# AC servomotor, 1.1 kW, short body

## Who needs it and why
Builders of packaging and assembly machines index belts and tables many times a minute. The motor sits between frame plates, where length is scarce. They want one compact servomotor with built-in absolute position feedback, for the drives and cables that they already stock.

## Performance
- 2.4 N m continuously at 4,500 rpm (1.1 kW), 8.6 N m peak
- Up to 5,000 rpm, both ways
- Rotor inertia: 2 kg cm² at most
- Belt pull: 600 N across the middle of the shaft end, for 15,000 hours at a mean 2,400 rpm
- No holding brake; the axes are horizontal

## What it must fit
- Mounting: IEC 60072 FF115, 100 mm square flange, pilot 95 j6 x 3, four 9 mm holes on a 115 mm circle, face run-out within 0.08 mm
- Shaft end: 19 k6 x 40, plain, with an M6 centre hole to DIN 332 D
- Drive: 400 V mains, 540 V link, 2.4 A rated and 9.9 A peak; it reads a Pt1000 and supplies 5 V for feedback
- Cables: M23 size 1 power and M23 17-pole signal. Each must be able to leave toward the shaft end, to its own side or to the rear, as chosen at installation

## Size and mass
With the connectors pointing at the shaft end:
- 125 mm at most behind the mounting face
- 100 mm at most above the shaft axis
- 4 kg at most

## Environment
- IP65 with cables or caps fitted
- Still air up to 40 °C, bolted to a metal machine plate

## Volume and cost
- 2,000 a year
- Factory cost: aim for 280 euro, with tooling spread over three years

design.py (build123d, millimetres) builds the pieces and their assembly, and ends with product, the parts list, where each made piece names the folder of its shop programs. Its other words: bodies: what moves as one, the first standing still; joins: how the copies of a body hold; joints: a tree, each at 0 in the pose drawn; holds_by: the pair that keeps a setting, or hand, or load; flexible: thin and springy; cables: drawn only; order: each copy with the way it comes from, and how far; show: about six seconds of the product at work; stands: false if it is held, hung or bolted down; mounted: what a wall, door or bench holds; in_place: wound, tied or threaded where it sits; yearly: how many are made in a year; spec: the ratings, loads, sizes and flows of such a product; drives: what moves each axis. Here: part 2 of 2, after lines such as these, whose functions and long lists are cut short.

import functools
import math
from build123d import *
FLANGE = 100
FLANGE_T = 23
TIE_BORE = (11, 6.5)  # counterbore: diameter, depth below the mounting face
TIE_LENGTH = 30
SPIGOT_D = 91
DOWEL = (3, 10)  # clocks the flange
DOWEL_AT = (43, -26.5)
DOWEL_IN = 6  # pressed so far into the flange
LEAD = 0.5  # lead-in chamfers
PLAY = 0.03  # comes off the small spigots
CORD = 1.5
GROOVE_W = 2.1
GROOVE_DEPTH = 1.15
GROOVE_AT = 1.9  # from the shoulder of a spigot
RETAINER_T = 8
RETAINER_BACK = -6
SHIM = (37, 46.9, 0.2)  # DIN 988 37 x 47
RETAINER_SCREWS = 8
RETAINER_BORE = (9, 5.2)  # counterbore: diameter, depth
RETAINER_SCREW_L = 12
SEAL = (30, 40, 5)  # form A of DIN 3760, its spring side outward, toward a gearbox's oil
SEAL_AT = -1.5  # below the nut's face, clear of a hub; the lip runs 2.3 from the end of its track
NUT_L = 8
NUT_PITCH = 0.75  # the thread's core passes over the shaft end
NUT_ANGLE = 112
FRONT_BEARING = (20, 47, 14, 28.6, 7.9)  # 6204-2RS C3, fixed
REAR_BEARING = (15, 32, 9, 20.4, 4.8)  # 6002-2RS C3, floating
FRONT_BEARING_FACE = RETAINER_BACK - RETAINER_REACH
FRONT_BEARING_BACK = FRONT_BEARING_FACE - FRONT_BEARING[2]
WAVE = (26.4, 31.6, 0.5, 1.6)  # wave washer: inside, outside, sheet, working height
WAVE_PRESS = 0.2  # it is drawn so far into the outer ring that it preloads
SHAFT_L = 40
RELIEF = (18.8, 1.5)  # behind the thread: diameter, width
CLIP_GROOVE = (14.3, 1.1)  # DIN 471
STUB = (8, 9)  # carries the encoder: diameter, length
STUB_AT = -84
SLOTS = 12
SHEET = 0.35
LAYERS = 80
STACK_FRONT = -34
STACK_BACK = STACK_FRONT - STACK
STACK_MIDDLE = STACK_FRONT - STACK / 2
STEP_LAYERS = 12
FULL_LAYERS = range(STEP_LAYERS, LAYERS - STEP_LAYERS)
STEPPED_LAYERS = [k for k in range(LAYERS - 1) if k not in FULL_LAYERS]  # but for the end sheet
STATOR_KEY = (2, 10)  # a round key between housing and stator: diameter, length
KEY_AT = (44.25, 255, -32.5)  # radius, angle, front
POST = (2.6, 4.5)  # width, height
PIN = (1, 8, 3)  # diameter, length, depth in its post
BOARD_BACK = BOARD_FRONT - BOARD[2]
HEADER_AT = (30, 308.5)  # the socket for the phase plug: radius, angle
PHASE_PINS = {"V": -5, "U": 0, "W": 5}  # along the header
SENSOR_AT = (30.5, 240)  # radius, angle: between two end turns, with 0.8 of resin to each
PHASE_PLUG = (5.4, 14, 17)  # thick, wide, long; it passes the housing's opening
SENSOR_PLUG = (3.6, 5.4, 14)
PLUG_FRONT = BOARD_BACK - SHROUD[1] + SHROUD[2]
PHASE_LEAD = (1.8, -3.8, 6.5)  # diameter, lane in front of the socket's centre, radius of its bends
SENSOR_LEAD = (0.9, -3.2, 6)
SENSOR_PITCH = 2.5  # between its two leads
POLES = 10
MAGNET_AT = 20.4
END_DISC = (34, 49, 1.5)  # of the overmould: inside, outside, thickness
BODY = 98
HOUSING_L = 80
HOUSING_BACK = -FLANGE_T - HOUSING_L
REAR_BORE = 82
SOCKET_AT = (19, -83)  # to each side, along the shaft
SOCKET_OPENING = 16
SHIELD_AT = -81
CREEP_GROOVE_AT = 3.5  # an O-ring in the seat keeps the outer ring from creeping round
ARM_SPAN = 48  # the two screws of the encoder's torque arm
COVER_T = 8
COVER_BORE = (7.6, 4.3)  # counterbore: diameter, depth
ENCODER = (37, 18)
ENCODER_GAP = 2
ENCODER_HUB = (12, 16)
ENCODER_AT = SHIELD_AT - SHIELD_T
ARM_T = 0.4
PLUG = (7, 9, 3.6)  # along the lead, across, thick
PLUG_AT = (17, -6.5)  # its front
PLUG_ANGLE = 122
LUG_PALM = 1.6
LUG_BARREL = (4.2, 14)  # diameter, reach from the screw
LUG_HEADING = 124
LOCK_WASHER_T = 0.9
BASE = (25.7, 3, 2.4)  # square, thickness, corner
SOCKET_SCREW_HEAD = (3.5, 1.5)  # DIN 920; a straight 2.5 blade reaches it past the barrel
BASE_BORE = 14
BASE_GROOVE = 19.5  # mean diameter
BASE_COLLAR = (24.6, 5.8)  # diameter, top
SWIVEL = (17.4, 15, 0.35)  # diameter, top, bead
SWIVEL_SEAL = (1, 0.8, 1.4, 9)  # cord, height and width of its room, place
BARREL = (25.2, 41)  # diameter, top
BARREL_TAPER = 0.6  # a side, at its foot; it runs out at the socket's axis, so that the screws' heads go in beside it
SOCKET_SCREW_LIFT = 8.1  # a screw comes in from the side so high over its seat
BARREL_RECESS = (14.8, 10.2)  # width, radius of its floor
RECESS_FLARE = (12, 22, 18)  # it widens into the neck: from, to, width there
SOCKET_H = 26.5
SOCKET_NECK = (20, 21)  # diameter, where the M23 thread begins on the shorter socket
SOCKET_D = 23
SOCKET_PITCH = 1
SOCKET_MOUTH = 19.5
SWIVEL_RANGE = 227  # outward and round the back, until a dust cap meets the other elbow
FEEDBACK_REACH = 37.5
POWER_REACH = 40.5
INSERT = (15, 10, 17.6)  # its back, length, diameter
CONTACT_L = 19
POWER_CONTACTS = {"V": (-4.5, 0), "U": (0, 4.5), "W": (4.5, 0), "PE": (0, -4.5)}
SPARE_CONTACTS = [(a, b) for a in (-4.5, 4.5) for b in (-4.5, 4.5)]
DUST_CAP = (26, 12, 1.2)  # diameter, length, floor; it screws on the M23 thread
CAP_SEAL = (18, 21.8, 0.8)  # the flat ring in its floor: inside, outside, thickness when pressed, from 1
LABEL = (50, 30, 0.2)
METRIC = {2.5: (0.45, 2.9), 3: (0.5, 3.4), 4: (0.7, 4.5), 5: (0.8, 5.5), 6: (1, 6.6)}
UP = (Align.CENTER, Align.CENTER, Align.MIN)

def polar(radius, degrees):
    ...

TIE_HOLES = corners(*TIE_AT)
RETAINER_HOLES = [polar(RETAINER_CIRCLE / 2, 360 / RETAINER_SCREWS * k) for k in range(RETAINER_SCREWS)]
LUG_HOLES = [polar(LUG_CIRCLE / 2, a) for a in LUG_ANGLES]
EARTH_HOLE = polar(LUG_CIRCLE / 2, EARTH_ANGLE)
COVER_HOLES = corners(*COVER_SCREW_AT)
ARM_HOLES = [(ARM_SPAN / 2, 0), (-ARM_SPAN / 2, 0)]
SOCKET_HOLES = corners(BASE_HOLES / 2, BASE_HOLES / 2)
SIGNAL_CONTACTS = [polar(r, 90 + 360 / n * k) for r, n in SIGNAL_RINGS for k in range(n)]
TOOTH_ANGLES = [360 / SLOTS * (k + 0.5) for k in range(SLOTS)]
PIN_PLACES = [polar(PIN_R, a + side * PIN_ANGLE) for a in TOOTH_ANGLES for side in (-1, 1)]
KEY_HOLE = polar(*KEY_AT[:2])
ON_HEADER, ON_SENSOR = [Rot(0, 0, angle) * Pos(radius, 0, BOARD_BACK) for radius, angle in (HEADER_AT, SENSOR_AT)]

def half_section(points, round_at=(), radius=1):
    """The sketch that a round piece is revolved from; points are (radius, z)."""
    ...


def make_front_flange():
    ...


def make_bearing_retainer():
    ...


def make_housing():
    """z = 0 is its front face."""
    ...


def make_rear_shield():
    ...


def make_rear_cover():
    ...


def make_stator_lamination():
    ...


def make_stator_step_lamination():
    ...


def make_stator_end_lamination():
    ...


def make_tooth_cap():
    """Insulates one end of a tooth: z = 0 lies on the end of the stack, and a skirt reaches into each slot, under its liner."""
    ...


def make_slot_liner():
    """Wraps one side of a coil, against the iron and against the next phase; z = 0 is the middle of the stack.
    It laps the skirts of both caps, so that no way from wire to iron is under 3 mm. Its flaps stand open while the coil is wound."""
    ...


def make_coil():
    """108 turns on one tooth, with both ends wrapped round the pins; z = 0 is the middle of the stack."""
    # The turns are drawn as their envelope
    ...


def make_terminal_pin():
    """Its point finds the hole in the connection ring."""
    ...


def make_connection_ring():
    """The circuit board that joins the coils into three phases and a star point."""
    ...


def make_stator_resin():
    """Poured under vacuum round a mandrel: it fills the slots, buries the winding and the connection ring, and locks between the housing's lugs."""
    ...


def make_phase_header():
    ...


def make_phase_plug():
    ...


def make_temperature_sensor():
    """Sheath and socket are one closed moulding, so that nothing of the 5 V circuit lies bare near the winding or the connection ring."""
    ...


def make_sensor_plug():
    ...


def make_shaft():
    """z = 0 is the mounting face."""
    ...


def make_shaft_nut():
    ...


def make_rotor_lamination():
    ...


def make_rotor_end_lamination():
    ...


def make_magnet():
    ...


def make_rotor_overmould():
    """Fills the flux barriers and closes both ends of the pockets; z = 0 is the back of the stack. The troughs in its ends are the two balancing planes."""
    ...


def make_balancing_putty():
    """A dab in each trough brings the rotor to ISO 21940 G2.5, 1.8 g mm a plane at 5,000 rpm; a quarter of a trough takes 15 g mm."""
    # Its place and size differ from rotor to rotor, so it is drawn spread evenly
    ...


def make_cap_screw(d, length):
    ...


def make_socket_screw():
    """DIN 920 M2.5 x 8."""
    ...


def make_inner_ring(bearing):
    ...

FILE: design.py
def make_outer_ring(bearing):
    """With the two seals, which lie a little below its faces."""
    # The balls are drawn as their track
    bore, outside, width, inner, ball = bearing
    r, land, lip = outside / 2, (outside + bore - inner) / 2, inner / 2 + 0.1
    with BuildPart() as ring:
        revolve(half_section([(lip, 0.3), (land, 0.3), (land, 0), (r - 0.3, 0), (r, 0.3), (r, width - 0.3), (r - 0.3, width), (land, width), (land, width - 0.3), (lip, width - 0.3),
                              (lip, width - 1.3), (land, width - 1.3), (land, 1.3), (lip, 1.3)]), Axis.Z)
        with Locations((0, 0, width / 2)):
            Torus((bore + outside) / 4, ball / 2)
    return ring.part


def make_shaft_seal():
    """The closed side lies on z = 0; the lip has a garter spring."""
    r, h, w = SEAL[0] / 2, (SEAL[1] - SEAL[0]) / 2, SEAL[2]
    ring = [(0.93, 0), (1, 0.1), (1, 0.9), (0.93, 1), (0.76, 1), (0.72, 0.95), (0.72, 0.28)]
    lips = [(0.3, 0.28), (0.25, 0.42), (0.3, 0.56), (0.3, 0.76), (0.36, 0.8), (0.36, 0.88), (0.3, 0.95), (0.23, 0.95), (0, 0.72), (0.205, 0.28), (0.22, 0)]
    with BuildPart() as seal:
        revolve(half_section([(r + a * h, b * w) for a, b in ring] + [(r + a * w, b * w) for a, b in lips]), Axis.Z)
        with Locations((0, 0, 0.66 * w)):
            Torus(r + 0.34 * w, 0.07 * w)
    return seal.part


def make_o_ring(mean_d, cord=CORD):
    with BuildPart() as ring:
        Torus(mean_d / 2, cord / 2)
    return ring.part


def make_bearing_shim():
    with BuildPart() as shim:
        Cylinder(SHIM[1] / 2, SHIM[2], align=UP)
        Hole(SHIM[0] / 2)
    return shim.part


def make_wave_washer():
    wave = (WAVE[3] + WAVE_PRESS - WAVE[2]) / 2
    rims = [Edge.make_spline([(*polar(d / 2, a), wave + wave * math.cos(math.radians(3 * a))) for a in range(0, 360, 10)], periodic=True) for d in WAVE[:2]]
    with BuildPart() as washer:
        extrude(Face.make_surface_from_curves(*rims), amount=WAVE[2], dir=(0, 0, 1))
    return washer.part


def make_circlip():
    """DIN 471 15 x 1, sprung into its groove."""
    inner, lug, back, gap, wide = CLIP_GROOVE[0] / 2, 3.6, 2.2, 3.3, 3.4
    across = (gap + wide) / 2
    with BuildPart() as clip:
        with BuildSketch() as flat:
            with Locations((0, 0.2 * back)):
                Circle(inner + 0.8 * back)
            with Locations((-across, -0.6 * inner), (across, -0.6 * inner)):
                Rectangle(wide, inner + lug, align=(Align.CENTER, Align.MAX))
            Circle(inner + lug, mode=Mode.INTERSECT)
            Circle(inner, mode=Mode.SUBTRACT)
            Rectangle(gap, inner + 2 * lug, align=(Align.CENTER, Align.MAX), mode=Mode.SUBTRACT)
            fillet(flat.vertices(), 0.3)
            with Locations((-across, -8.4), (across, -8.4)):
                Circle(0.85, mode=Mode.SUBTRACT)
        extrude(amount=1)
    return clip.part


def make_dowel(d, length):
    with BuildPart() as dowel:
        Cylinder(d / 2, length, align=UP)
        chamfer(dowel.edges().filter_by(GeomType.CIRCLE), d / 10)
    return dowel.part


def make_earth_lug():
    """A tube terminal for M4; the wire leaves along x."""
    tube, end = LUG_BARREL
    with BuildPart() as lug:
        with BuildSketch():
            Circle(4)
            with Locations((2, 0)):
                Rectangle(4.2, 8)
            Circle(2.15, mode=Mode.SUBTRACT)
        extrude(amount=LUG_PALM)
        with BuildSketch(Plane.YZ.offset(4)):
            with Locations((0, LUG_PALM / 2)):
                RectangleRounded(8, LUG_PALM, 0.3)
        with BuildSketch(Plane.YZ.offset(end / 2)):
            with Locations((0, tube / 2)):
                RectangleRounded(tube, tube, tube / 2 - 0.02)
        loft()
        with Locations((0.75 * end, 0, tube / 2)):
            Cylinder(tube / 2, end / 2, rotation=(0, 90, 0))
            Cylinder(1.3, end / 2, rotation=(0, 90, 0), mode=Mode.SUBTRACT)
    return lug.part


def make_lock_washer():
    """DIN 127 B M4, pressed flat."""
    with BuildPart() as washer:
        Cylinder(3.8, LOCK_WASHER_T, align=UP)
        Hole(2.05)
        with Locations(Location((3.8, 0, LOCK_WASHER_T / 2), (30, 0, 0))):
            Box(3.8, 0.3, 4 * LOCK_WASHER_T, mode=Mode.SUBTRACT)
    return washer.part


def plug_outline():
    """Seen from its front, with the rib that keys it."""
    with BuildSketch(Plane.YZ) as outline:
        Rectangle(PLUG[1], PLUG[2])
        with Locations((PLUG[1] / 4, PLUG[2] / 2)):
            Rectangle(1.2, 1.2)
    return outline.sketch


def make_encoder_body():
    """The fixed part, with its spring arm and its keyed socket."""
    r, back, ear = ENCODER[0] / 2, -ENCODER_GAP - ENCODER[1], ARM_SPAN / 2
    bore = ENCODER_HUB[0] / 2 + 0.05
    with BuildPart() as encoder:
        revolve(half_section([(bore, -ENCODER_GAP), (r, -ENCODER_GAP), (r, back + 1), (r - 1, back), (bore, back)]), Axis.Z)
        for side in (-1, 1):
            with BuildSketch(Plane.XZ):
                with BuildLine():
                    Polyline(*[(side * x, z) for x, z in [(r - 6, -ENCODER_GAP - ARM_T), (r - 6, ARM_T - ENCODER_GAP), (r + 1, ARM_T - ENCODER_GAP), (r + 1, 0), (ear + 4, 0), (ear + 4, -ARM_T),
                                                          (r + 1 + ARM_T, -ARM_T), (r + 1 + ARM_T, -ENCODER_GAP), (r - 1, -ENCODER_GAP), (r - 1, -ENCODER_GAP - ARM_T)]], close=True)
                make_face()
            extrude(amount=4, both=True)
        with Locations(*ARM_HOLES):
            Hole(METRIC[3][1] / 2)
        socket = Plane(origin=(*polar(PLUG_AT[0], PLUG_ANGLE), PLUG_AT[1]), x_dir=(*polar(1, PLUG_ANGLE), 0), z_dir=(0, 0, 1))
        with Locations(socket):
            Box(4, PLUG[1] + 2, PLUG[2] + 3, align=(Align.MIN, Align.CENTER, Align.CENTER))
            add(make_encoder_plug(), mode=Mode.SUBTRACT)
    return encoder.part


def make_encoder_hub():
    """The turning part: a blind hollow shaft whose mouth, z = 0, seats on the motor shaft's shoulder."""
    r, bore, deep = ENCODER_HUB[0] / 2, STUB[0] / 2, STUB[1] + LEAD
    with BuildPart() as hub:
        revolve(half_section([(bore + 0.3, 0), (r, 0), (r, -ENCODER_HUB[1]), (METRIC[3][1] / 2, -ENCODER_HUB[1]), (METRIC[3][1] / 2, -deep), (bore, -deep), (bore, -0.3)]), Axis.Z)
    return hub.part


def make_encoder_plug():
    with BuildPart() as plug:
        extrude(plug_outline(), amount=PLUG[0], dir=(1, 0, 0))
    return plug.part


def make_socket_flange():
    """The square base of a socket. The elbow swivels on its spigot, sealed and braked by an O-ring and kept on by a rolled bead."""
    r, top, bead = SWIVEL[0] / 2 - PLAY, SWIVEL[1], SWIVEL[2]
    floor, low, high = SWIVEL[0] / 2 - SWIVEL_SEAL[1], SWIVEL_SEAL[3] - SWIVEL_SEAL[2] / 2, SWIVEL_SEAL[3] + SWIVEL_SEAL[2] / 2
    with BuildPart() as base:
        with BuildSketch() as plate:
            Rectangle(BASE[0], BASE[0])
            chamfer(plate.vertices(), BASE[2])
        extrude(amount=BASE[1])
        revolve(half_section([(0, -1.5), (SOCKET_OPENING / 2 - 0.4, -1.5), (SOCKET_OPENING / 2 - 0.1, -1.2), (SOCKET_OPENING / 2 - 0.1, BASE[1]), (BASE_COLLAR[0] / 2, BASE[1]), (BASE_COLLAR[0] / 2, BASE_COLLAR[1]),
                              (r, BASE_COLLAR[1]), (r, low), (floor, low), (floor, high), (r, high), (r, top - 1.5), (r + bead, top - 1.5), (r - 0.2, top), (0, top)]), Axis.Z)
        Hole(BASE_BORE / 2)
        revolve(half_section([(BASE_GROOVE / 2 + x, z) for x, z in [(-GROOVE_W / 2, 0), (GROOVE_W / 2, 0), (GROOVE_W / 2, GROOVE_DEPTH), (-GROOVE_W / 2, GROOVE_DEPTH)]]), Axis.Z, mode=Mode.SUBTRACT)
        with Locations(*[(x, y, BASE_COLLAR[1]) for x, y in SOCKET_HOLES]):
            CounterBoreHole(2.7 / 2, SOCKET_SCREW_HEAD[0] / 2 + 0.6, BASE_COLLAR[1] - BASE[1])
    return base.part


def hood_outline(grow=0):
    """Seen from the side: the part of the barrel that is the hood, with the tab that latches it."""
    r, top = BARREL[0] / 2 + 2, BARREL[1] + 2
    with BuildSketch(Plane.XZ) as outline:
        with BuildLine():
            Polyline((-r, 12), (-4, 12), (-4, 9.5), (2.2, 9.5), (2.2, 15), (5.6, 37), (r, 37), (r, top), (-r, top), close=True)
        make_face()
        fillet(outline.vertices().sort_by_distance((5.6, 37, 0))[0], 3)
        if grow:
            offset(amount=grow, kind=Kind.INTERSECTION)
    return outline.sketch


@functools.cache
def elbow_shell(reach):
    """The angled housing, before it is parted into elbow and hood."""
    r, top, bore, foot = BARREL[0] / 2, BARREL[1], SWIVEL[0] / 2, BASE_COLLAR[1]
    thread, catch = reach - FEEDBACK_REACH + SOCKET_NECK[1], SWIVEL[1] - 1.5
    side = [(BARREL_RECESS[0] / 2, foot), (BARREL_RECESS[0] / 2, RECESS_FLARE[0]), (RECESS_FLARE[2] / 2, RECESS_FLARE[1]), (RECESS_FLARE[2] / 2, SOCKET_H)]
    with BuildPart() as recess:
        with BuildSketch(Plane.YZ) as front:
            Polygon(*side, *[(-y, z) for y, z in side[::-1]], align=None)
            fillet([v for v in front.vertices() if abs(v.Y - RECESS_FLARE[0]) < 1e-6], SOCKET_H)
        extrude(amount=r + 1)
        Cylinder(BARREL_RECESS[1], SOCKET_H, align=UP, mode=Mode.SUBTRACT)
    with BuildPart() as socket:
        revolve(half_section([(0, 0), (SOCKET_NECK[0] / 2, 0), (SOCKET_NECK[0] / 2, thread - 1.3), (SOCKET_D / 2, thread), (SOCKET_D / 2, reach - 0.6), (SOCKET_D / 2 - 0.6, reach), (0, reach)]), Axis.Z)
    with BuildPart() as way:
        revolve(half_section([(0, 0), (INSERT[2] / 2 - LEAD, 0), (INSERT[2] / 2 - LEAD, INSERT[0]), (INSERT[2] / 2, INSERT[0]), (INSERT[2] / 2, thread + 2), (SOCKET_MOUTH / 2, thread + 2), (SOCKET_MOUTH / 2, reach), (0, reach)]), Axis.Z)
    along = Location((0, 0, SOCKET_H), (0, 90, 0))
    with BuildPart() as shell:
        revolve(half_section([(0, foot), (r - BARREL_TAPER, foot), (r, SOCKET_H), (r, top), (r - 2.2, top), (r - 2.6, top - 0.3), (0, top - 0.3)], round_at=(3,), radius=1.3), Axis.Z)
        add(recess.part, mode=Mode.SUBTRACT)
        with Locations(along):
            add(socket.part)
            add(way.part, mode=Mode.SUBTRACT)
        revolve(half_section([(0, foot), (bore + 0.4, foot), (bore, foot + 1), (bore, catch), (bore + 0.45, catch), (bore + 0.45, catch + 1.7), (bore, catch + 2.2), (bore, top - 2.5), (0, top - 2.5)]), Axis.Z, mode=Mode.SUBTRACT)
    return shell.part


@functools.cache
def hood_room():
    """All that belongs to the hood; the elbow keeps a full ring round the swivel."""
    with BuildPart() as room:
        extrude(hood_outline(), amount=BARREL[0], both=True)
        Cylinder(BARREL[0] / 2 - 1.6, SWIVEL[1] + 2, align=UP, mode=Mode.SUBTRACT)
    return room.part


def make_elbow(reach):
    r = BARREL[0] / 2
    with BuildPart() as seam:
        extrude(hood_outline(0.35), amount=BARREL[0], both=True)
        with Locations((-0.9, 0, 9)):
            Box(6.2, 2 * BARREL[0], 1.8)  # a screwdriver lifts the hood's tab here
        Cylinder(r + 0.1, BARREL[1], align=UP, mode=Mode.INTERSECT)
        Cylinder(r - 0.9, BARREL[1], align=UP, mode=Mode.SUBTRACT)
    with BuildPart() as elbow:
        add(elbow_shell(reach))
        add(hood_room(), mode=Mode.SUBTRACT)
        add(seam.part, mode=Mode.SUBTRACT)
    return elbow.part


def make_hood():
    with BuildPart() as hood:
        add(elbow_shell(FEEDBACK_REACH))
        add(hood_room(), mode=Mode.INTERSECT)
    return hood.part


def make_insert(contacts):
    """The insulator in a socket, along z from its back; contacts are (places, diameter)."""
    with BuildPart() as insert:
        Cylinder(INSERT[2] / 2, INSERT[1], align=UP)
        for places, d in contacts:
            with Locations(*places):
                Hole(d / 2)
    return insert.part


def make_contact(d):
    with BuildPart() as contact:
        Cylinder(d / 2, CONTACT_L, align=UP)
        fillet(contact.edges().group_by(Axis.Z)[-1], 0.4 * d)
    return contact.part


def make_dust_cap():
    """z = 0 is the socket's mouth; the sealing ring lies between it and the cap's floor."""
    r, thread, floor = DUST_CAP[0] / 2, SOCKET_D / 2, CAP_SEAL[2]
    top = floor + DUST_CAP[2]
    mouth = top - DUST_CAP[1]
    with BuildPart() as cap:
        revolve(half_section([(0, floor), (thread, floor), (thread, mouth + LEAD), (thread + LEAD, mouth), (r - LEAD, mouth), (r, mouth + LEAD), (r, top - LEAD), (r - LEAD, top), (0, top)]), Axis.Z)
    return cap.part


def make_cap_seal():
    """z = 0 is the socket's mouth; the ring is drawn as pressed."""
    with BuildPart() as seal:
        Cylinder(CAP_SEAL[1] / 2, CAP_SEAL[2], align=UP)
        Hole(CAP_SEAL[0] / 2)
    return seal.part


def make_rating_label():
    with BuildPart() as label:
        with BuildSketch():
            RectangleRounded(LABEL[0], LABEL[1], 2)
        extrude(amount=LABEL[2])
    return label.part


# ---------------------------------------------------------------- places

MOTOR = Location(Plane((0, 0, FLANGE / 2), x_dir=(0, 1, 0), z_dir=(1, 0, 0)))
FLIP = Rot(180, 0, 0)
FEEDBACK, POWER = [MOTOR * Location(Plane((side * SOCKET_AT[0], BODY / 2, SOCKET_AT[1]), x_dir=(0, 0, 1), z_dir=(0, 1, 0))) for side in (-1, 1)]
TEETH = [MOTOR * Rot(0, 0, a) for a in TOOTH_ANGLES]
EARTH = MOTOR * Pos(*EARTH_HOLE, SHIELD_AT) * Rot(0, 0, LUG_HEADING) * FLIP


def at(x=0, y=0, z=0):
    return MOTOR * Pos(x, y, z)


def in_socket(side, x=0, y=0, z=0):
    """A place on the axis of a socket: side -1 is the feedback socket, 1 the power socket."""
    return at(side * SOCKET_AT[0] + x, BODY / 2 + SOCKET_H + y, SOCKET_AT[1] + z)


if __name__ == "__main__":
    stator_lamination, rotor_lamination, tooth_cap, coil, pin, magnet = make_stator_lamination(), make_rotor_lamination(), make_tooth_cap(), make_coil(), make_terminal_pin(), make_magnet()
    flange_screw, retainer_screw, rear_screw, arm_screw = make_cap_screw(6, TIE_LENGTH), make_cap_screw(5, RETAINER_SCREW_L), make_cap_screw(4, 12), make_cap_screw(3, 6)
    socket_flange, socket_seal, socket_screw, hood, dust_cap, cap_seal = make_socket_flange(), make_o_ring(BASE_GROOVE), make_socket_screw(), make_hood(), make_dust_cap(), make_cap_seal()
    power_contact, signal_contact, swivel_seal = make_contact(2), make_contact(1), make_o_ring(SWIVEL[0] - SWIVEL_SEAL[1], SWIVEL_SEAL[0])
    step_lamination, stator_end_lamination, slot_liner, putty = make_stator_step_lamination(), make_stator_end_lamination(), make_slot_liner(), make_balancing_putty()
    groove = GROOVE_AT + GROOVE_W / 2
    assembly = Compound(children=[
        at(z=-FLANGE_T) * make_housing(),  # Housing-1
        at() * make_front_flange(),  # Front flange-1
        at(z=RETAINER_BACK) * make_bearing_retainer(),  # Bearing retainer-1
        at(z=SHIELD_AT) * make_rear_shield(),  # Rear shield-1
        at(z=HOUSING_BACK) * make_rear_cover(),  # Rear cover-1
        *[tooth * Pos(0, 0, STACK_BACK + k * SHEET) * stator_lamination for tooth in TEETH for k in FULL_LAYERS],  # Stator lamination
        *[tooth * Pos(0, 0, STACK_BACK + k * SHEET) * step_lamination for tooth in TEETH for k in STEPPED_LAYERS],  # Stator step lamination
        *[tooth * Pos(0, 0, STACK_FRONT - SHEET) * stator_end_lamination for tooth in TEETH],  # Stator end lamination
        *[tooth * end * tooth_cap for tooth in TEETH for end in (Pos(0, 0, STACK_FRONT), Pos(0, 0, STACK_BACK) * FLIP)],  # Tooth cap
        *[tooth * Pos(0, 0, STACK_MIDDLE) * side * slot_liner for tooth in TEETH for side in (Pos(), FLIP)],  # Slot liner
        *[tooth * Pos(0, 0, STACK_MIDDLE) * coil for tooth in TEETH],  # Coil
        *[at(x, y, STACK_BACK - POST[1] + PIN[2]) * pin for x, y in PIN_PLACES],  # Terminal pin
        at(z=BOARD_BACK) * make_connection_ring(),  # Connection ring-1
        MOTOR * ON_HEADER * make_phase_header(),  # Phase header-1
        MOTOR * ON_HEADER * make_phase_plug(),  # Phase plug-1
        MOTOR * ON_SENSOR * make_temperature_sensor(),  # Temperature sensor-1
        MOTOR * ON_SENSOR * make_sensor_plug(),  # Sensor plug-1
        at(*KEY_HOLE, KEY_AT[2] - STATOR_KEY[1]) * make_dowel(*STATOR_KEY),  # Stator key-1
        at() * make_stator_resin(),  # Stator resin-1
        at() * make_shaft(),  # Shaft-1
        at() * Rot(0, 0, NUT_ANGLE) * make_shaft_nut(),  # Shaft nut-1
        *[at(z=STACK_BACK + k * SHEET) * rotor_lamination for k in range(LAYERS - 1)],  # Rotor lamination
        at(z=STACK_FRONT - SHEET) * make_rotor_end_lamination(),  # Rotor end lamination-1
        *[MOTOR * Rot(0, 0, 360 / POLES * k) * Pos(MAGNET_AT, 0, STACK_BACK) * magnet for k in range(POLES)],  # Magnet
        at(z=STACK_BACK) * make_rotor_overmould(),  # Rotor overmould-1
        *[place * putty for place in (at(z=STACK_FRONT + END_DISC[2]), at(z=STACK_BACK - END_DISC[2]) * FLIP)],  # Balancing putty
        at(z=FRONT_BEARING_BACK) * make_inner_ring(FRONT_BEARING),  # Front bearing inner ring-1
        at(z=FRONT_BEARING_BACK) * make_outer_ring(FRONT_BEARING),  # Front bearing outer ring-1
        at(z=FRONT_BEARING_FACE) * make_bearing_shim(),  # Bearing shim-1
        at(z=SHIELD_AT) * make_inner_ring(REAR_BEARING),  # Rear bearing inner ring-1
        at(z=SHIELD_AT) * make_outer_ring(REAR_BEARING),  # Rear bearing outer ring-1
        at(z=SHIELD_AT - 1) * make_circlip(),  # Circlip-1
        at(z=SHIELD_AT - WAVE[3]) * make_wave_washer(),  # Wave washer-1
        at(z=SEAL_AT - SEAL[2]) * make_shaft_seal(),  # Shaft seal-1
        at(z=RETAINER_BACK - GROOVE_DEPTH / 2) * make_o_ring(FRONT_BEARING[1] + GROOVE_W),  # Retainer O-ring-1
        at(z=-FLANGE_T - groove) * make_o_ring(SPIGOT_D - GROOVE_DEPTH),  # Flange O-ring-1
        at(z=HOUSING_BACK + groove) * make_o_ring(REAR_BORE - GROOVE_DEPTH),  # Cover O-ring-1
        at(z=SHIELD_AT + CREEP_GROOVE_AT + GROOVE_W / 2) * make_o_ring(REAR_BEARING[1] + GROOVE_DEPTH),  # Bearing O-ring-1
        at(*DOWEL_AT, DOWEL_IN - DOWEL[1] - FLANGE_T) * make_dowel(*DOWEL),  # Dowel-1
        *[at(x, y, -TIE_BORE[1]) * flange_screw for x, y in TIE_HOLES],  # Flange screw
        *[at(x, y, RETAINER_BACK + RETAINER_T - RETAINER_BORE[1]) * retainer_screw for x, y in RETAINER_HOLES],  # Retainer screw
        *[at(x, y, ENCODER_AT) * FLIP * rear_screw for x, y in LUG_HOLES],  # Shield screw
        *[at(x, y, HOUSING_BACK - COVER_T + COVER_BORE[1]) * FLIP * rear_screw for x, y in COVER_HOLES],  # Cover screw
        EARTH * make_earth_lug(),  # Earth lug-1
        EARTH * Pos(0, 0, LUG_PALM) * make_lock_washer(),  # Earth washer-1
        EARTH * Pos(0, 0, LUG_PALM + LOCK_WASHER_T) * make_cap_screw(4, 8),  # Earth screw-1
        at(z=ENCODER_AT) * make_encoder_body(),  # Encoder body-1
        at(z=STUB_AT) * make_encoder_hub(),  # Encoder hub-1
        at(z=STUB_AT - ENCODER_HUB[1]) * FLIP * make_cap_screw(3, 12),  # Encoder screw-1
        *[at(x, y, ENCODER_AT - ARM_T) * FLIP * arm_screw for x, y in ARM_HOLES],  # Torque arm screw
        at(*polar(PLUG_AT[0], PLUG_ANGLE), ENCODER_AT + PLUG_AT[1]) * Rot(0, 0, PLUG_ANGLE) * make_encoder_plug(),  # Encoder plug-1
        *[place * Pos(0, 0, GROOVE_DEPTH / 2) * socket_seal for place in (FEEDBACK, POWER)],  # Socket O-ring
        *[place * Pos(x, y, BASE[1]) * socket_screw for place in (FEEDBACK, POWER) for x, y in SOCKET_HOLES],  # Socket screw
        FEEDBACK * socket_flange,  # Feedback flange-1
        FEEDBACK * Pos(0, 0, SWIVEL_SEAL[3]) * swivel_seal,  # Feedback swivel seal-1
        FEEDBACK * make_elbow(FEEDBACK_REACH),  # Feedback elbow-1
        FEEDBACK * hood,  # Feedback hood-1
        in_socket(-1, z=INSERT[0]) * make_insert([(SIGNAL_CONTACTS, 1)]),  # Feedback insert-1
        *[in_socket(-1, x, y, INSERT[0]) * signal_contact for x, y in SIGNAL_CONTACTS],  # Feedback contact
        POWER * socket_flange,  # Power flange-1
        POWER * Pos(0, 0, SWIVEL_SEAL[3]) * swivel_seal,  # Power swivel seal-1
        POWER * make_elbow(POWER_REACH),  # Power elbow-1
        POWER * hood,  # Power hood-1
        in_socket(1, z=INSERT[0]) * make_insert([(POWER_CONTACTS.values(), 2), (SPARE_CONTACTS, 1)]),  # Power insert-1
        *[in_socket(1, x, y, INSERT[0]) * power_contact for x, y in POWER_CONTACTS.values()],  # Power contact
        *[in_socket(1, x, y, INSERT[0]) * signal_contact for x, y in SPARE_CONTACTS],  # Spare contact
        in_socket(-1, z=FEEDBACK_REACH) * dust_cap,  # Dust cap-1
        in_socket(1, z=POWER_REACH) * dust_cap,  # Dust cap-2
        in_socket(-1, z=FEEDBACK_REACH) * cap_seal,  # Cap seal-1
        in_socket(1, z=POWER_REACH) * cap_seal,  # Cap seal-2
        at(BODY / 2, 0, -FLANGE_T - HOUSING_L / 2) * Rot(0, 90, 0) * make_rating_label(),  # Rating label-1
    ])


# ---------------------------------------------------------------- leads, joins and order


def spot(point, heading, body="frame"):
    """A point of a lead, from the motor's frame."""
    (x, y, z), (u, v, w) = point, heading
    return [body, [z, x, FLANGE / 2 + y], [w, u, v]]


def into_socket(side, x, lane, contact, radius):
    """Up through a socket's flange, lane in front of its centre, and round the elbow to a contact."""
    across, height, z = side * SOCKET_AT[0], BODY / 2 + SOCKET_H + contact[1], SOCKET_AT[1] + lane
    bend, elbow = radius * (1 - math.sqrt(0.5)), "power elbow" if side > 0 else "feedback elbow"
    return [spot((across + x, BODY / 2 - 3, z), (0, 1, 0)), spot((across + contact[0], height - radius, z), (0, 1, 0), elbow), spot((across + contact[0], height - bend, z + bend), (0, 1, 1), elbow),
            spot((across + contact[0], height, z + radius), (0, 0, 1), elbow), spot((across + contact[0], height, SOCKET_AT[1] + INSERT[0]), (0, 0, 1), elbow)]


def out_of_plug(place, along, start, deeper, way, radius):
    """Straight back from a contact of a plug on the stator, then a quarter bend along the plug's row; way is 1 for anticlockwise."""
    outward, onward = polar(1, place[1]), polar(way, place[1] + 90)
    point = lambda s, z: (*[place[0] * a + (way * along + s) * b for a, b in zip(outward, onward)], z)
    z, bend = start - deeper - radius, radius * (1 - math.sqrt(0.5))
    return [spot(point(0, start), (0, 0, -1)), spot(point(0, z + radius), (0, 0, -1)), spot(point(bend, z + bend), (*onward, -1)), spot(point(radius, z), (*onward, 0))], z


def round_encoder(side, radius, z, x, lane):
    """Up past the encoder and forward under a socket; this loop is the slack for plugging in and for the elbow's swivel."""
    across, front, rise = side * SOCKET_AT[0] + x, SOCKET_AT[1] + lane, REAR_BORE / 2 - 5
    middle = ((side * radius + across) / 2, rise / 2, (z + front) / 2)
    return [spot((side * radius, 0, z), (0, 1, 0)), spot(middle, (across - side * radius, 0.55 * rise, front - z)), spot((across, rise, front), (0, 1, 0))]


def phase_lead(phase, colour):
    contact, along, (d, lane, radius) = POWER_CONTACTS[phase], PHASE_PINS[phase], PHASE_LEAD
    start, z = out_of_plug(HEADER_AT, along, PLUG_FRONT - PHASE_PLUG[2], 3 - 0.4 * along, 1, radius)
    return {"d": d, "finish": colour, "through": start + round_encoder(1, HEADER_AT[0] + 0.5 * along, z, 0.6 * contact[0], lane) + into_socket(1, 0.6 * contact[0], lane, contact, radius)}


def sensor_lead(side, contact):
    d, lane, radius = SENSOR_LEAD
    start, z = out_of_plug(SENSOR_AT, side * SENSOR_PITCH / 2, PLUG_FRONT - SENSOR_PLUG[2], 2 + 0.6 * side, -1, radius)
    return {"d": d, "finish": "white plastic", "through": start + round_encoder(-1, SENSOR_AT[0] - side, z, contact[0], lane) + into_socket(-1, contact[0], lane, contact, radius)}


def earth_lead():
    heading = polar(1, LUG_HEADING)
    start = [a + (LUG_BARREL[1] - 2) * b for a, b in zip(EARTH_HOLE, heading)]
    mouth = [a + (LUG_BARREL[1] + 1) * b for a, b in zip(EARTH_HOLE, heading)]
    z = SHIELD_AT - LUG_BARREL[0] / 2
    return {"d": 2.2, "finish": "green plastic", "through": [spot((*start, z), (*heading, 0)), spot((*mouth, z), (*heading, 0)), *into_socket(1, 0, 0, POWER_CONTACTS["PE"], 10)]}


def encoder_lead():
    start = spot((*polar(PLUG_AT[0] + PLUG[0], PLUG_ANGLE), ENCODER_AT + PLUG_AT[1]), (*polar(1, PLUG_ANGLE), 0))
    return {"d": 3, "finish": "grey plastic", "through": [start, *into_socket(-1, 0, 0, (0, 0), 12)]}


def copies(name, count, first=1):
    return [f"{name}-{k}" for k in range(first, first + count)]


def segment_sheets(k):
    """From the back of the stack to its front."""
    full, stepped = [copies(name, len(layers), 1 + k * len(layers)) for name, layers in (("Stator lamination", FULL_LAYERS), ("Stator step lamination", STEPPED_LAYERS))]
    return [*stepped[:STEP_LAYERS], *full, *stepped[STEP_LAYERS:], f"Stator end lamination-{k + 1}"]


FRONT, BACK, TOP = [1, 0, 0], [-1, 0, 0], [0, 0, 1]
SEGMENTS = [segment_sheets(k) for k in range(SLOTS)]
CORE = [*copies("Rotor lamination", LAYERS - 1), "Rotor end lamination-1"]
MAGNETS = copies("Magnet", POLES)
PUTTY = copies("Balancing putty", 2)
POWER_SOCKET = ["Power elbow-1", "Power hood-1", "Power insert-1", *copies("Power contact", 4), *copies("Spare contact", 4)]
FEEDBACK_SOCKET = ["Feedback elbow-1", "Feedback hood-1", "Feedback insert-1", *copies("Feedback contact", len(SIGNAL_CONTACTS))]
SOCKET_SCREWS = {way: [f"Socket screw-{k + 1}" for k, (x, y) in enumerate(2 * SOCKET_HOLES) if x * way > 0] for way in (-1, 1)}  # behind the barrels, under the necks

# Medium-strength thread locker; on the nut it also seals the thread
LOCKED = [(["Shaft nut-1", "Encoder screw-1"], "Shaft-1"), (copies("Retainer screw", RETAINER_SCREWS), "Front flange-1"), (copies("Torque arm screw", 2), "Rear shield-1"),
          (copies("Flange screw", 4) + copies("Shield screw", 4) + copies("Cover screw", 4) + copies("Socket screw", 8), "Housing-1")]


def put(names, way, travel):
    return {"put": names if isinstance(names, list) else [names], "from": way, "travel": travel}


def stacked(laminations):
    """The die does this, a sheet a stroke: a stack leaves the press interlocked, and is handled as one part."""
    return [{"put": laminations[-1:]}, *[put(name, BACK, 2) for name in laminations[-2::-1]]]


def wound_segment(k):
    (front, rear), liners, across = copies("Tooth cap", 2, 2 * k + 1), copies("Slot liner", 2, 2 * k + 1), TOOTH_ANGLES[k] + 90
    return {"group": f"segment {k + 1}", "steps": [*stacked(SEGMENTS[k]), put(front, FRONT, 12), put(rear, BACK, 12), put(copies("Terminal pin", 2, 2 * k + 1), BACK, 10),
                                                   *[put(liner, [0, *polar(side, across)], 12) for liner, side in zip(liners, (1, -1))], {"put": [f"Coil-{k + 1}"], "in_place": "wound"}]}


def segment_joins(k):
    """The sheet carries a bonding varnish, which is baked in the stack; the potting resin bonds caps, liners, coil and pins.
    The tongue is wetted with epoxy and slid into the next segment's groove, and the ring cures in a collet that draws it round; it is then gauged, and handled as one part."""
    sheets, (front, rear), pins, coil = SEGMENTS[k], copies("Tooth cap", 2, 2 * k + 1), copies("Terminal pin", 2, 2 * k + 1), f"Coil-{k + 1}"
    return [*[[a, b, "glue"] for a, b in zip(sheets, sheets[1:])], [front, sheets[-1], "glue"], [rear, sheets[0], "glue"],
            *[[coil, name, "glue"] for name in (front, rear, *copies("Slot liner", 2, 2 * k + 1), "Stator resin-1")],
            *[join for p in pins for join in ([p, rear, "press"], [p, coil, "solder"], [p, "Connection ring-1", "solder"], [p, "Stator resin-1", "glue"])]]


def bought(name, material, finish, grams):
    return {"bought": name, "material": material, "finish": finish, "grams": grams}


def socket_thread(reach):
    """The M23 thread on an elbow, from its mouth."""
    return {"male": True, "d": SOCKET_D, "pitch": SOCKET_PITCH, "from": [reach, 0, SOCKET_H], "to": [reach - FEEDBACK_REACH + SOCKET_NECK[1], 0, SOCKET_H]}


PAINT = "#33363a paint"
ENCODER_UNIT = "absolute rotary encoder 37 x 20, blind hollow shaft 8, with torque arm for 0.5 of end float each way, 5 V 0.1 A, 12000 rpm, rated to 120 C"
POWER_UNIT = "M23 size 1 angled swivel power socket with flange, 8 poles, 630 V 30 A, IP67"
FEEDBACK_UNIT = "M23 angled swivel signal socket with flange, 17 poles, 125 V 7 A, IP67"
CAP_UNIT = "knurled screw cap for M23 x 1 male thread, 26 x 12, nickel-plated brass, with flat sealing ring, IP67"

product = {
    "name": "AC servomotor, 100 mm flange, 2.4 N m",
    "yearly": 2000,
    "pieces": {
        "Housing": {"folder": "housing", "material": "aluminium 6063-T6", "finish": PAINT},
        "Front flange": {"folder": "front_flange", "material": "aluminium A356", "finish": "aluminium"},  # heat-treated to T6; its sides are painted like the housing, and only its face stays bright
        "Bearing retainer": {"folder": "bearing_retainer", "material": "aluminium 6061-T6", "finish": "aluminium"},
        "Rear shield": {"folder": "rear_shield", "material": "aluminium A380", "finish": "aluminium"},
        "Rear cover": {"folder": "rear_cover", "material": "aluminium A380", "finish": PAINT},
        "Stator lamination": {"folder": "stator_lamination", "material": "electrical steel M270-35A", "finish": "steel"},
        "Stator step lamination": {"folder": "stator_step_lamination", "material": "electrical steel M270-35A", "finish": "steel"},
        "Stator end lamination": {"folder": "stator_end_lamination", "material": "electrical steel M270-35A", "finish": "steel"},
        "Slot liner": {"folder": "slot_liner", "material": "PET", "finish": "#eee6d0 plastic"},  # polyester film faced with aramid paper, NMN, class H
        "Tooth cap": {"folder": "tooth_cap", "material": "PPS-GF40", "finish": "#d8c8a0 plastic"},
        "Connection ring": {"folder": "connection_ring", "material": "FR4", "finish": "green"},
        "Shaft": {"folder": "shaft", "material": "steel C45", "finish": "ground steel",
                  "threads": [{"male": True, "d": FRONT_BEARING[0], "pitch": NUT_PITCH, "from": [0, 0, 0], "to": [0, 0, FRONT_BEARING_FACE + RELIEF[1]]}]},
        "Shaft nut": {"folder": "shaft_nut", "material": "alloy steel 42CrMo4", "finish": "ground steel",
                      "threads": [{"male": False, "d": FRONT_BEARING[0], "pitch": NUT_PITCH, "from": [0, 0, 0], "to": [0, 0, -NUT_L]}]},
        "Rotor lamination": {"folder": "rotor_lamination", "material": "electrical steel M270-35A", "finish": "steel"},
        "Rotor end lamination": {"folder": "rotor_end_lamination", "material": "electrical steel M270-35A", "finish": "steel"},
        "Rotor overmould": {"folder": "rotor_overmould", "material": "PPS-GF40", "finish": "#8a6a3a plastic"},
        "Coil": bought("enamelled copper winding wire 0.53, grade 2, class H, 108 turns", "copper", "copper", 20),
        "Terminal pin": bought("pointed solder pin 1 x 8 with a knurled foot, tinned brass", "brass", "tin", 0.05),
        "Phase header": bought("keyed board header, 3 poles, pitch 5 mm, 630 V 12 A", "PPS", "black plastic", 1.8),
        "Phase plug": bought("keyed latching crimp plug, 3 poles, pitch 5 mm, 630 V 12 A, rated to 130 C", "PA6-GF30 V0", "white plastic", 1.8),
        "Temperature sensor": bought("Pt1000 winding temperature sensor in a closed PPS sheath 3 x 5.3, wall 0.6, with keyed 2-pole socket; reinforced insulation to IEC 61800-5-1, tested at 4 kV", "PPS", "black plastic", 0.8),
        "Sensor plug": bought("keyed latching crimp plug, 2 poles, pitch 2.5 mm, 50 V 1 A, rated to 130 C", "PA6-GF30 V0", "white plastic", 0.4),
        "Stator key": {"bought": "ISO2338 2x10"},
        "Stator resin": bought("clear epoxy casting resin, class H", "epoxy resin", "clear", 55),
        "Magnet": bought("block magnet 28 x 12 x 3, NdFeB N45UH, nickel plated", "neodymium", "nickel", 7.6),
        "Balancing putty": bought("two-part epoxy balancing putty", "epoxy resin", "#3a62b0 plastic", 0.45),
        "Front bearing inner ring": {"bought": "BEARING 6204"},
        "Front bearing outer ring": {"bought": "BEARING 6204"},
        "Bearing shim": bought("shim ring 37 x 47 x 0.2, steel, DIN 988", "steel", "bright steel", 1),
        "Rear bearing inner ring": {"bought": "BEARING 6002"},
        "Rear bearing outer ring": {"bought": "BEARING 6002"},
        "Circlip": bought("shaft circlip DIN 471 15 x 1, groove 14.3 x 1.1", "spring steel", "blackened spring steel", 0.72),
        "Wave washer": {**bought("wave spring washer for a 32 mm bearing bore, 31.6 x 26.4 x 0.5, 90 N at working height", "spring steel", "bright steel", 0.93), "flexible": True},
        "Shaft seal": bought("rotary shaft seal 30 x 40 x 5, type A, FKM", "rubber FKM", "#33261a rubber", 6),
        "Retainer O-ring": {"bought": "ORING 47.5x1.5"},
        "Flange O-ring": {"bought": "ORING 88x1.5"},
        "Cover O-ring": {"bought": "ORING 79x1.5"},
        "Bearing O-ring": {"bought": "ORING 31.5x1.5", "material": "rubber FKM"},
        "Socket O-ring": {"bought": "ORING 18x1.5"},
        "Dowel": {"bought": "ISO2338 3x10"},
        "Flange screw": {"bought": "ISO4762 M6x30", "finish": "zinc steel"},
        "Retainer screw": {"bought": "ISO4762 M5x12", "finish": "zinc steel"},
        "Shield screw": {"bought": "ISO4762 M4x12", "finish": "zinc steel"},
        "Cover screw": {"bought": "ISO4762 M4x12", "finish": "zinc steel"},
        "Earth screw": {"bought": "ISO4762 M4x8", "finish": "zinc steel"},
        "Encoder screw": {"bought": "ISO4762 M3x12", "finish": "zinc steel"},
        "Torque arm screw": {"bought": "ISO4762 M3x6", "finish": "zinc steel"},
        "Socket screw": {**bought("pan screw with a small head, DIN 920 M2.5 x 8", "steel", "black paint", 0.4), "threads": [{"male": True, "d": 2.5, "pitch": METRIC[2.5][0], "from": [0, 0, 0], "to": [0, 0, -8]}]},
        "Earth lug": bought("bare ring terminal 2.5 mm2, M4", "copper, tinned", "tin", 1.2),
        "Earth washer": bought("spring lock washer M4, DIN 127 B, 4.1 x 7.6 x 0.9", "zinc steel", "zinc steel", 0.19),
        "Encoder body": bought(ENCODER_UNIT, "aluminium", "#2a4f8a plastic", 50),
        "Encoder hub": bought(ENCODER_UNIT, "stainless steel", "bright steel", 10),
        "Encoder plug": bought("keyed crimp plug, 8 poles, pitch 1 mm, 50 V 1 A, rated to 130 C", "PA6-GF30 V0", "white plastic", 0.4),
        "Feedback flange": bought(FEEDBACK_UNIT, "zinc", PAINT, 16),
        "Feedback swivel seal": bought(FEEDBACK_UNIT, "rubber FKM", "black rubber", 0.1),
        "Feedback elbow": {**bought(FEEDBACK_UNIT, "zinc", PAINT, 38), "threads": [socket_thread(FEEDBACK_REACH)]},
        "Feedback hood": bought(FEEDBACK_UNIT, "zinc", PAINT, 25),
        "Feedback insert": bought(FEEDBACK_UNIT, "PBT", "black plastic", 4),
        "Feedback contact": bought(FEEDBACK_UNIT, "brass", "gold", 0.13),
        "Power flange": bought(POWER_UNIT, "zinc", PAINT, 16),
        "Power swivel seal": bought(POWER_UNIT, "rubber FKM", "black rubber", 0.1),
        "Power elbow": {**bought(POWER_UNIT, "zinc", PAINT, 40), "threads": [socket_thread(POWER_REACH)]},
        "Power hood": bought(POWER_UNIT, "zinc", PAINT, 25),
        "Power insert": bought(POWER_UNIT, "PBT", "black plastic", 4),
        "Power contact": bought(POWER_UNIT, "brass", "gold", 0.5),
        "Spare contact": bought(POWER_UNIT, "brass", "gold", 0.13),
        "Dust cap": {**bought(CAP_UNIT, "brass", "nickel", 16),
                     "threads": [{"male": False, "d": SOCKET_D, "pitch": SOCKET_PITCH, "from": [0, 0, CAP_SEAL[2]], "to": [0, 0, CAP_SEAL[2] + DUST_CAP[2] - DUST_CAP[1]]}]},
        "Cap seal": bought(CAP_UNIT, "rubber FKM", "black rubber", 0.2),
        "Rating label": bought("self-adhesive polyester label 50 x 30", "PET", "#c8c8c8 plastic", 0.4),
    },
    "bodies": {
        "frame": ["Housing-1"],
        "rotor": ["Shaft-1", "Shaft nut-1", *CORE, *MAGNETS, "Rotor overmould-1", *PUTTY, "Front bearing inner ring-1", "Rear bearing inner ring-1", "Circlip-1", "Encoder hub-1", "Encoder screw-1"],
        "feedback elbow": [*FEEDBACK_SOCKET, "Dust cap-1", "Cap seal-1"],
        "power elbow": [*POWER_SOCKET, "Dust cap-2", "Cap seal-2"],
    },
    "joins": [
        *[join for k in range(SLOTS) for join in segment_joins(k)],
        *[[a, b, "glue"] for a, b in zip(CORE, CORE[1:])],
        *[[name, "Shaft-1", "press"] for name in (CORE[0], CORE[LAYERS // 2], CORE[-10])],
        *[[name, "Shaft-1", "press"] for name in ("Front bearing inner ring-1", "Rear bearing inner ring-1")],
        *[["Rotor overmould-1", name, "overmould"] for name in (*CORE, *MAGNETS)],
        *[[name, "Rotor overmould-1", "glue"] for name in PUTTY],
        ["Phase header-1", "Connection ring-1", "solder"],
        ["Temperature sensor-1", "Connection ring-1", "glue"],
        *[[name, "Stator resin-1", "glue"] for name in ("Phase header-1", "Temperature sensor-1")],
        ["Phase plug-1", "Phase header-1", "snap"],
        ["Sensor plug-1", "Temperature sensor-1", "snap"],
        ["Stator key-1", "Housing-1", "glue"],  # retaining compound for 230 C
        ["Stator resin-1", "Housing-1", "glue"],  # the housing is shrunk on the ring of twelve stacks and keyed to it, and the resin is only a further hold
        *[[screw, seat, "glue"] for screws, seat in LOCKED for screw in screws],
        ["Circlip-1", "Shaft-1", "snap"],
        ["Dowel-1", "Front flange-1", "press"],
        ["Shaft seal-1", "Bearing retainer-1", "press"],  # its case is sold oversize and its lip undersize, and both are drawn as fitted
        ["Encoder plug-1", "Encoder body-1", "press"],  # the plug latches in its socket
        ["Dust cap-1", "Feedback elbow-1", "press"],  # screwed on by hand; the squeezed ring keeps the thread tight
        ["Dust cap-2", "Power elbow-1", "press"],
        *[[f"Cap seal-{k}", f"Dust cap-{k}", "glue"] for k in (1, 2)],
        ["Rating label-1", "Housing-1", "glue"],
    ],
    "joints": [
        {"name": "shaft", "type": "hinge", "on": "frame", "moves": "rotor", "at": [0, 0, FLANGE / 2], "axis": [1, 0, 0]},
        # Set by hand when the cables are laid, and held by the sockets' own friction; each range is that with the other elbow pointing forward.
        {"name": "feedback swivel", "type": "hinge", "on": "frame", "moves": "feedback elbow", "at": [SOCKET_AT[1], -SOCKET_AT[0], (FLANGE + BODY) / 2], "axis": [0, 0, -1],
         "range": [-18, SWIVEL_RANGE], "holds_by": ["Feedback swivel seal-1", "Feedback elbow-1"]},
        {"name": "power swivel", "type": "hinge", "on": "frame", "moves": "power elbow", "at": [SOCKET_AT[1], SOCKET_AT[0], (FLANGE + BODY) / 2], "axis": [0, 0, 1],
         "range": [-17, SWIVEL_RANGE], "holds_by": ["Power swivel seal-1", "Power elbow-1"]},
    ],
    # With the magnets at 100 C, 432 turns a phase give 2.53 N m in the air gap at 2.4 A and 9 N m at 9.9 A; iron, seal and bearings take 0.12 of it.
    # The rated point needs 345 V at 4,500 rpm, of the 380 V that the link gives; peak torque lasts to 3,000 rpm. The rotor's inertia is 1.5 kg cm2.
    "drives": [{"joint": "shaft", "by": ["Stator lamination-40", "Rotor lamination-40"], "rated": 2.4, "peak": 8.6, "speed": 30000, "brake": False}],
    # Rails, all from the drive in its cabinet, which holds the fuses, limits the current, and does the stop and safe torque off:
    #   motor: three phases from a 540 V link, 2.4 A rated and 9.9 A peak; power socket U, V, W -> three 1 mm2 leads -> keyed plug -> header on the connection ring -> four coils a phase -> star point
    #   earth: power socket PE -> 1.5 mm2 lead -> ring lug under its own screw on the housing
    #   encoder: 5 V 0.1 A with its return, clock, data and sense pairs; feedback socket -> eight-core lead -> keyed plug on the encoder
    #   winding temperature: 1 mA from the drive's sensor input; feedback socket -> two leads -> keyed plug -> Pt1000, which has reinforced insulation from the winding
    # Each socket is wired on the bench, with its hood open. Its plugs and the earth lug pass the housing's opening and are connected from the rear, so it can be changed without cutting a lead.
    "cables": [phase_lead("U", "black plastic"), phase_lead("V", "blue plastic"), phase_lead("W", "red plastic"), earth_lead(), encoder_lead(),
               sensor_lead(-1, SIGNAL_CONTACTS[8]), sensor_lead(1, SIGNAL_CONTACTS[7])],
    "order": [
        *[wound_segment(k) for k in range(SLOTS)],
        {"group": "stator", "steps": [{"put": ["@segment 1"]}, *[put(f"@segment {k + 1}", FRONT, 50) for k in range(1, SLOTS)],
                                      put("Connection ring-1", BACK, 10), put(["Phase header-1", "Temperature sensor-1"], BACK, 10)]},
        {"group": "core", "steps": [*stacked(CORE), put(MAGNETS, FRONT, 32), put("Rotor overmould-1", FRONT, 38)]},
        {"group": "retainer", "steps": [{"put": ["Bearing retainer-1"]}, put("Shaft seal-1", FRONT, 12)]},  # then the lip is greased, and the room behind it packed
        {"group": "flange", "steps": [{"put": ["Front flange-1"]}, put(["Front bearing inner ring-1", "Front bearing outer ring-1"], FRONT, 30), put("Dowel-1", BACK, 15), put("Flange O-ring-1", BACK, 10)]},
        {"group": "rotor", "steps": [
            {"put": ["Shaft-1"]}, put("@core", BACK, 65), put(PUTTY[0], FRONT, 75), put(PUTTY[1], BACK, 35),  # magnetised, then balanced in two planes on its bearing seats
            put(["Rear bearing inner ring-1", "Rear bearing outer ring-1"], BACK, 25), put("Circlip-1", BACK, 15), put("@flange", FRONT, 75), put("Shaft nut-1", FRONT, 52),
            put("Bearing shim-1", FRONT, 50), put("Retainer O-ring-1", FRONT, 50), put("@retainer", FRONT, 52), put(copies("Retainer screw", RETAINER_SCREWS), FRONT, 25)]},  # crosswise, to 4 N m
        {"group": "shield", "steps": [{"put": ["Rear shield-1"]}, put("Wave washer-1", FRONT, 15), put("Bearing O-ring-1", FRONT, 10)]},
        {"group": "cover", "steps": [{"put": ["Rear cover-1"]}, put("Cover O-ring-1", FRONT, 10)]},
        *[{"group": f"{name.lower()} socket", "steps": [{"put": [f"{name} flange-1", f"{name} swivel seal-1", *elbow]}, put(f"Socket O-ring-{k}", [0, 0, -1], 5)]}
          for k, name, elbow in ((1, "Feedback", FEEDBACK_SOCKET), (2, "Power", POWER_SOCKET))],
        {"put": ["Housing-1"]}, put("Stator key-1", FRONT, 22),
        put("@stator", FRONT, 65), {"put": ["Stator resin-1"], "in_place": "poured"},  # the housing is at 180 C, with 0.23 of room, when the stator goes in on a mandrel in its bore
        put("@shield", BACK, 40), put(copies("Shield screw", 4), BACK, 35),
        put("@rotor", FRONT, 75), put(copies("Flange screw", 4), FRONT, 45),
        put("@feedback socket", TOP, 10), put("@power socket", TOP, 10), {"put": SOCKET_SCREWS[-1], "path": [[0, 0, SOCKET_SCREW_LIFT], [-35, 0, 0]]},
        {"put": SOCKET_SCREWS[1], "path": [[0, 0, SOCKET_SCREW_LIFT], [35, 0, 0]]},  # an elbow is swivelled 20 degrees away from each of these for the driver
        put("Earth lug-1", BACK, 30), put("Earth washer-1", BACK, 30), put("Earth screw-1", BACK, 35), put(["Phase plug-1", "Sensor plug-1"], BACK, 30),
        put(["Encoder body-1", "Encoder hub-1"], BACK, 25), put("Encoder screw-1", BACK, 25), put(copies("Torque arm screw", 2), BACK, 30),
        {"put": ["Encoder plug-1"], "path": [[0, *polar(5, PLUG_ANGLE)], [-20, 0, 0]]},
        put("@cover", BACK, 12), put(copies("Cover screw", 4), BACK, 20),
        put(copies("Dust cap", 2) + copies("Cap seal", 2), FRONT, 22), put("Rating label-1", [0, 1, 0], 5),
    ],
    "show": [{"move": {"shaft": 90}, "seconds": 0.8}, {"move": {"shaft": 180}, "seconds": 0.8}, {"move": {"shaft": 1260}, "seconds": 2.4, "steady": True}, {"move": {"shaft": 0}, "seconds": 2}],
    "stands": False,
    "mounted": ["Front flange-1"],
    "spec": {
        "grams": 3130,
        "size": [151, 100, 140],
        "mates": [["Front flange-1", "PCD 115"]],
        "volts": 400, "watts": 1100, "ip": 65,
        "loads": [{"joint": "shaft", "newton_metres": 8.6}, {"on": "Shaft-1", "newtons": 600, "way": [0, 0, -1], "at": [SHAFT_L / 2, 0, FLANGE / 2]}],
    },
}
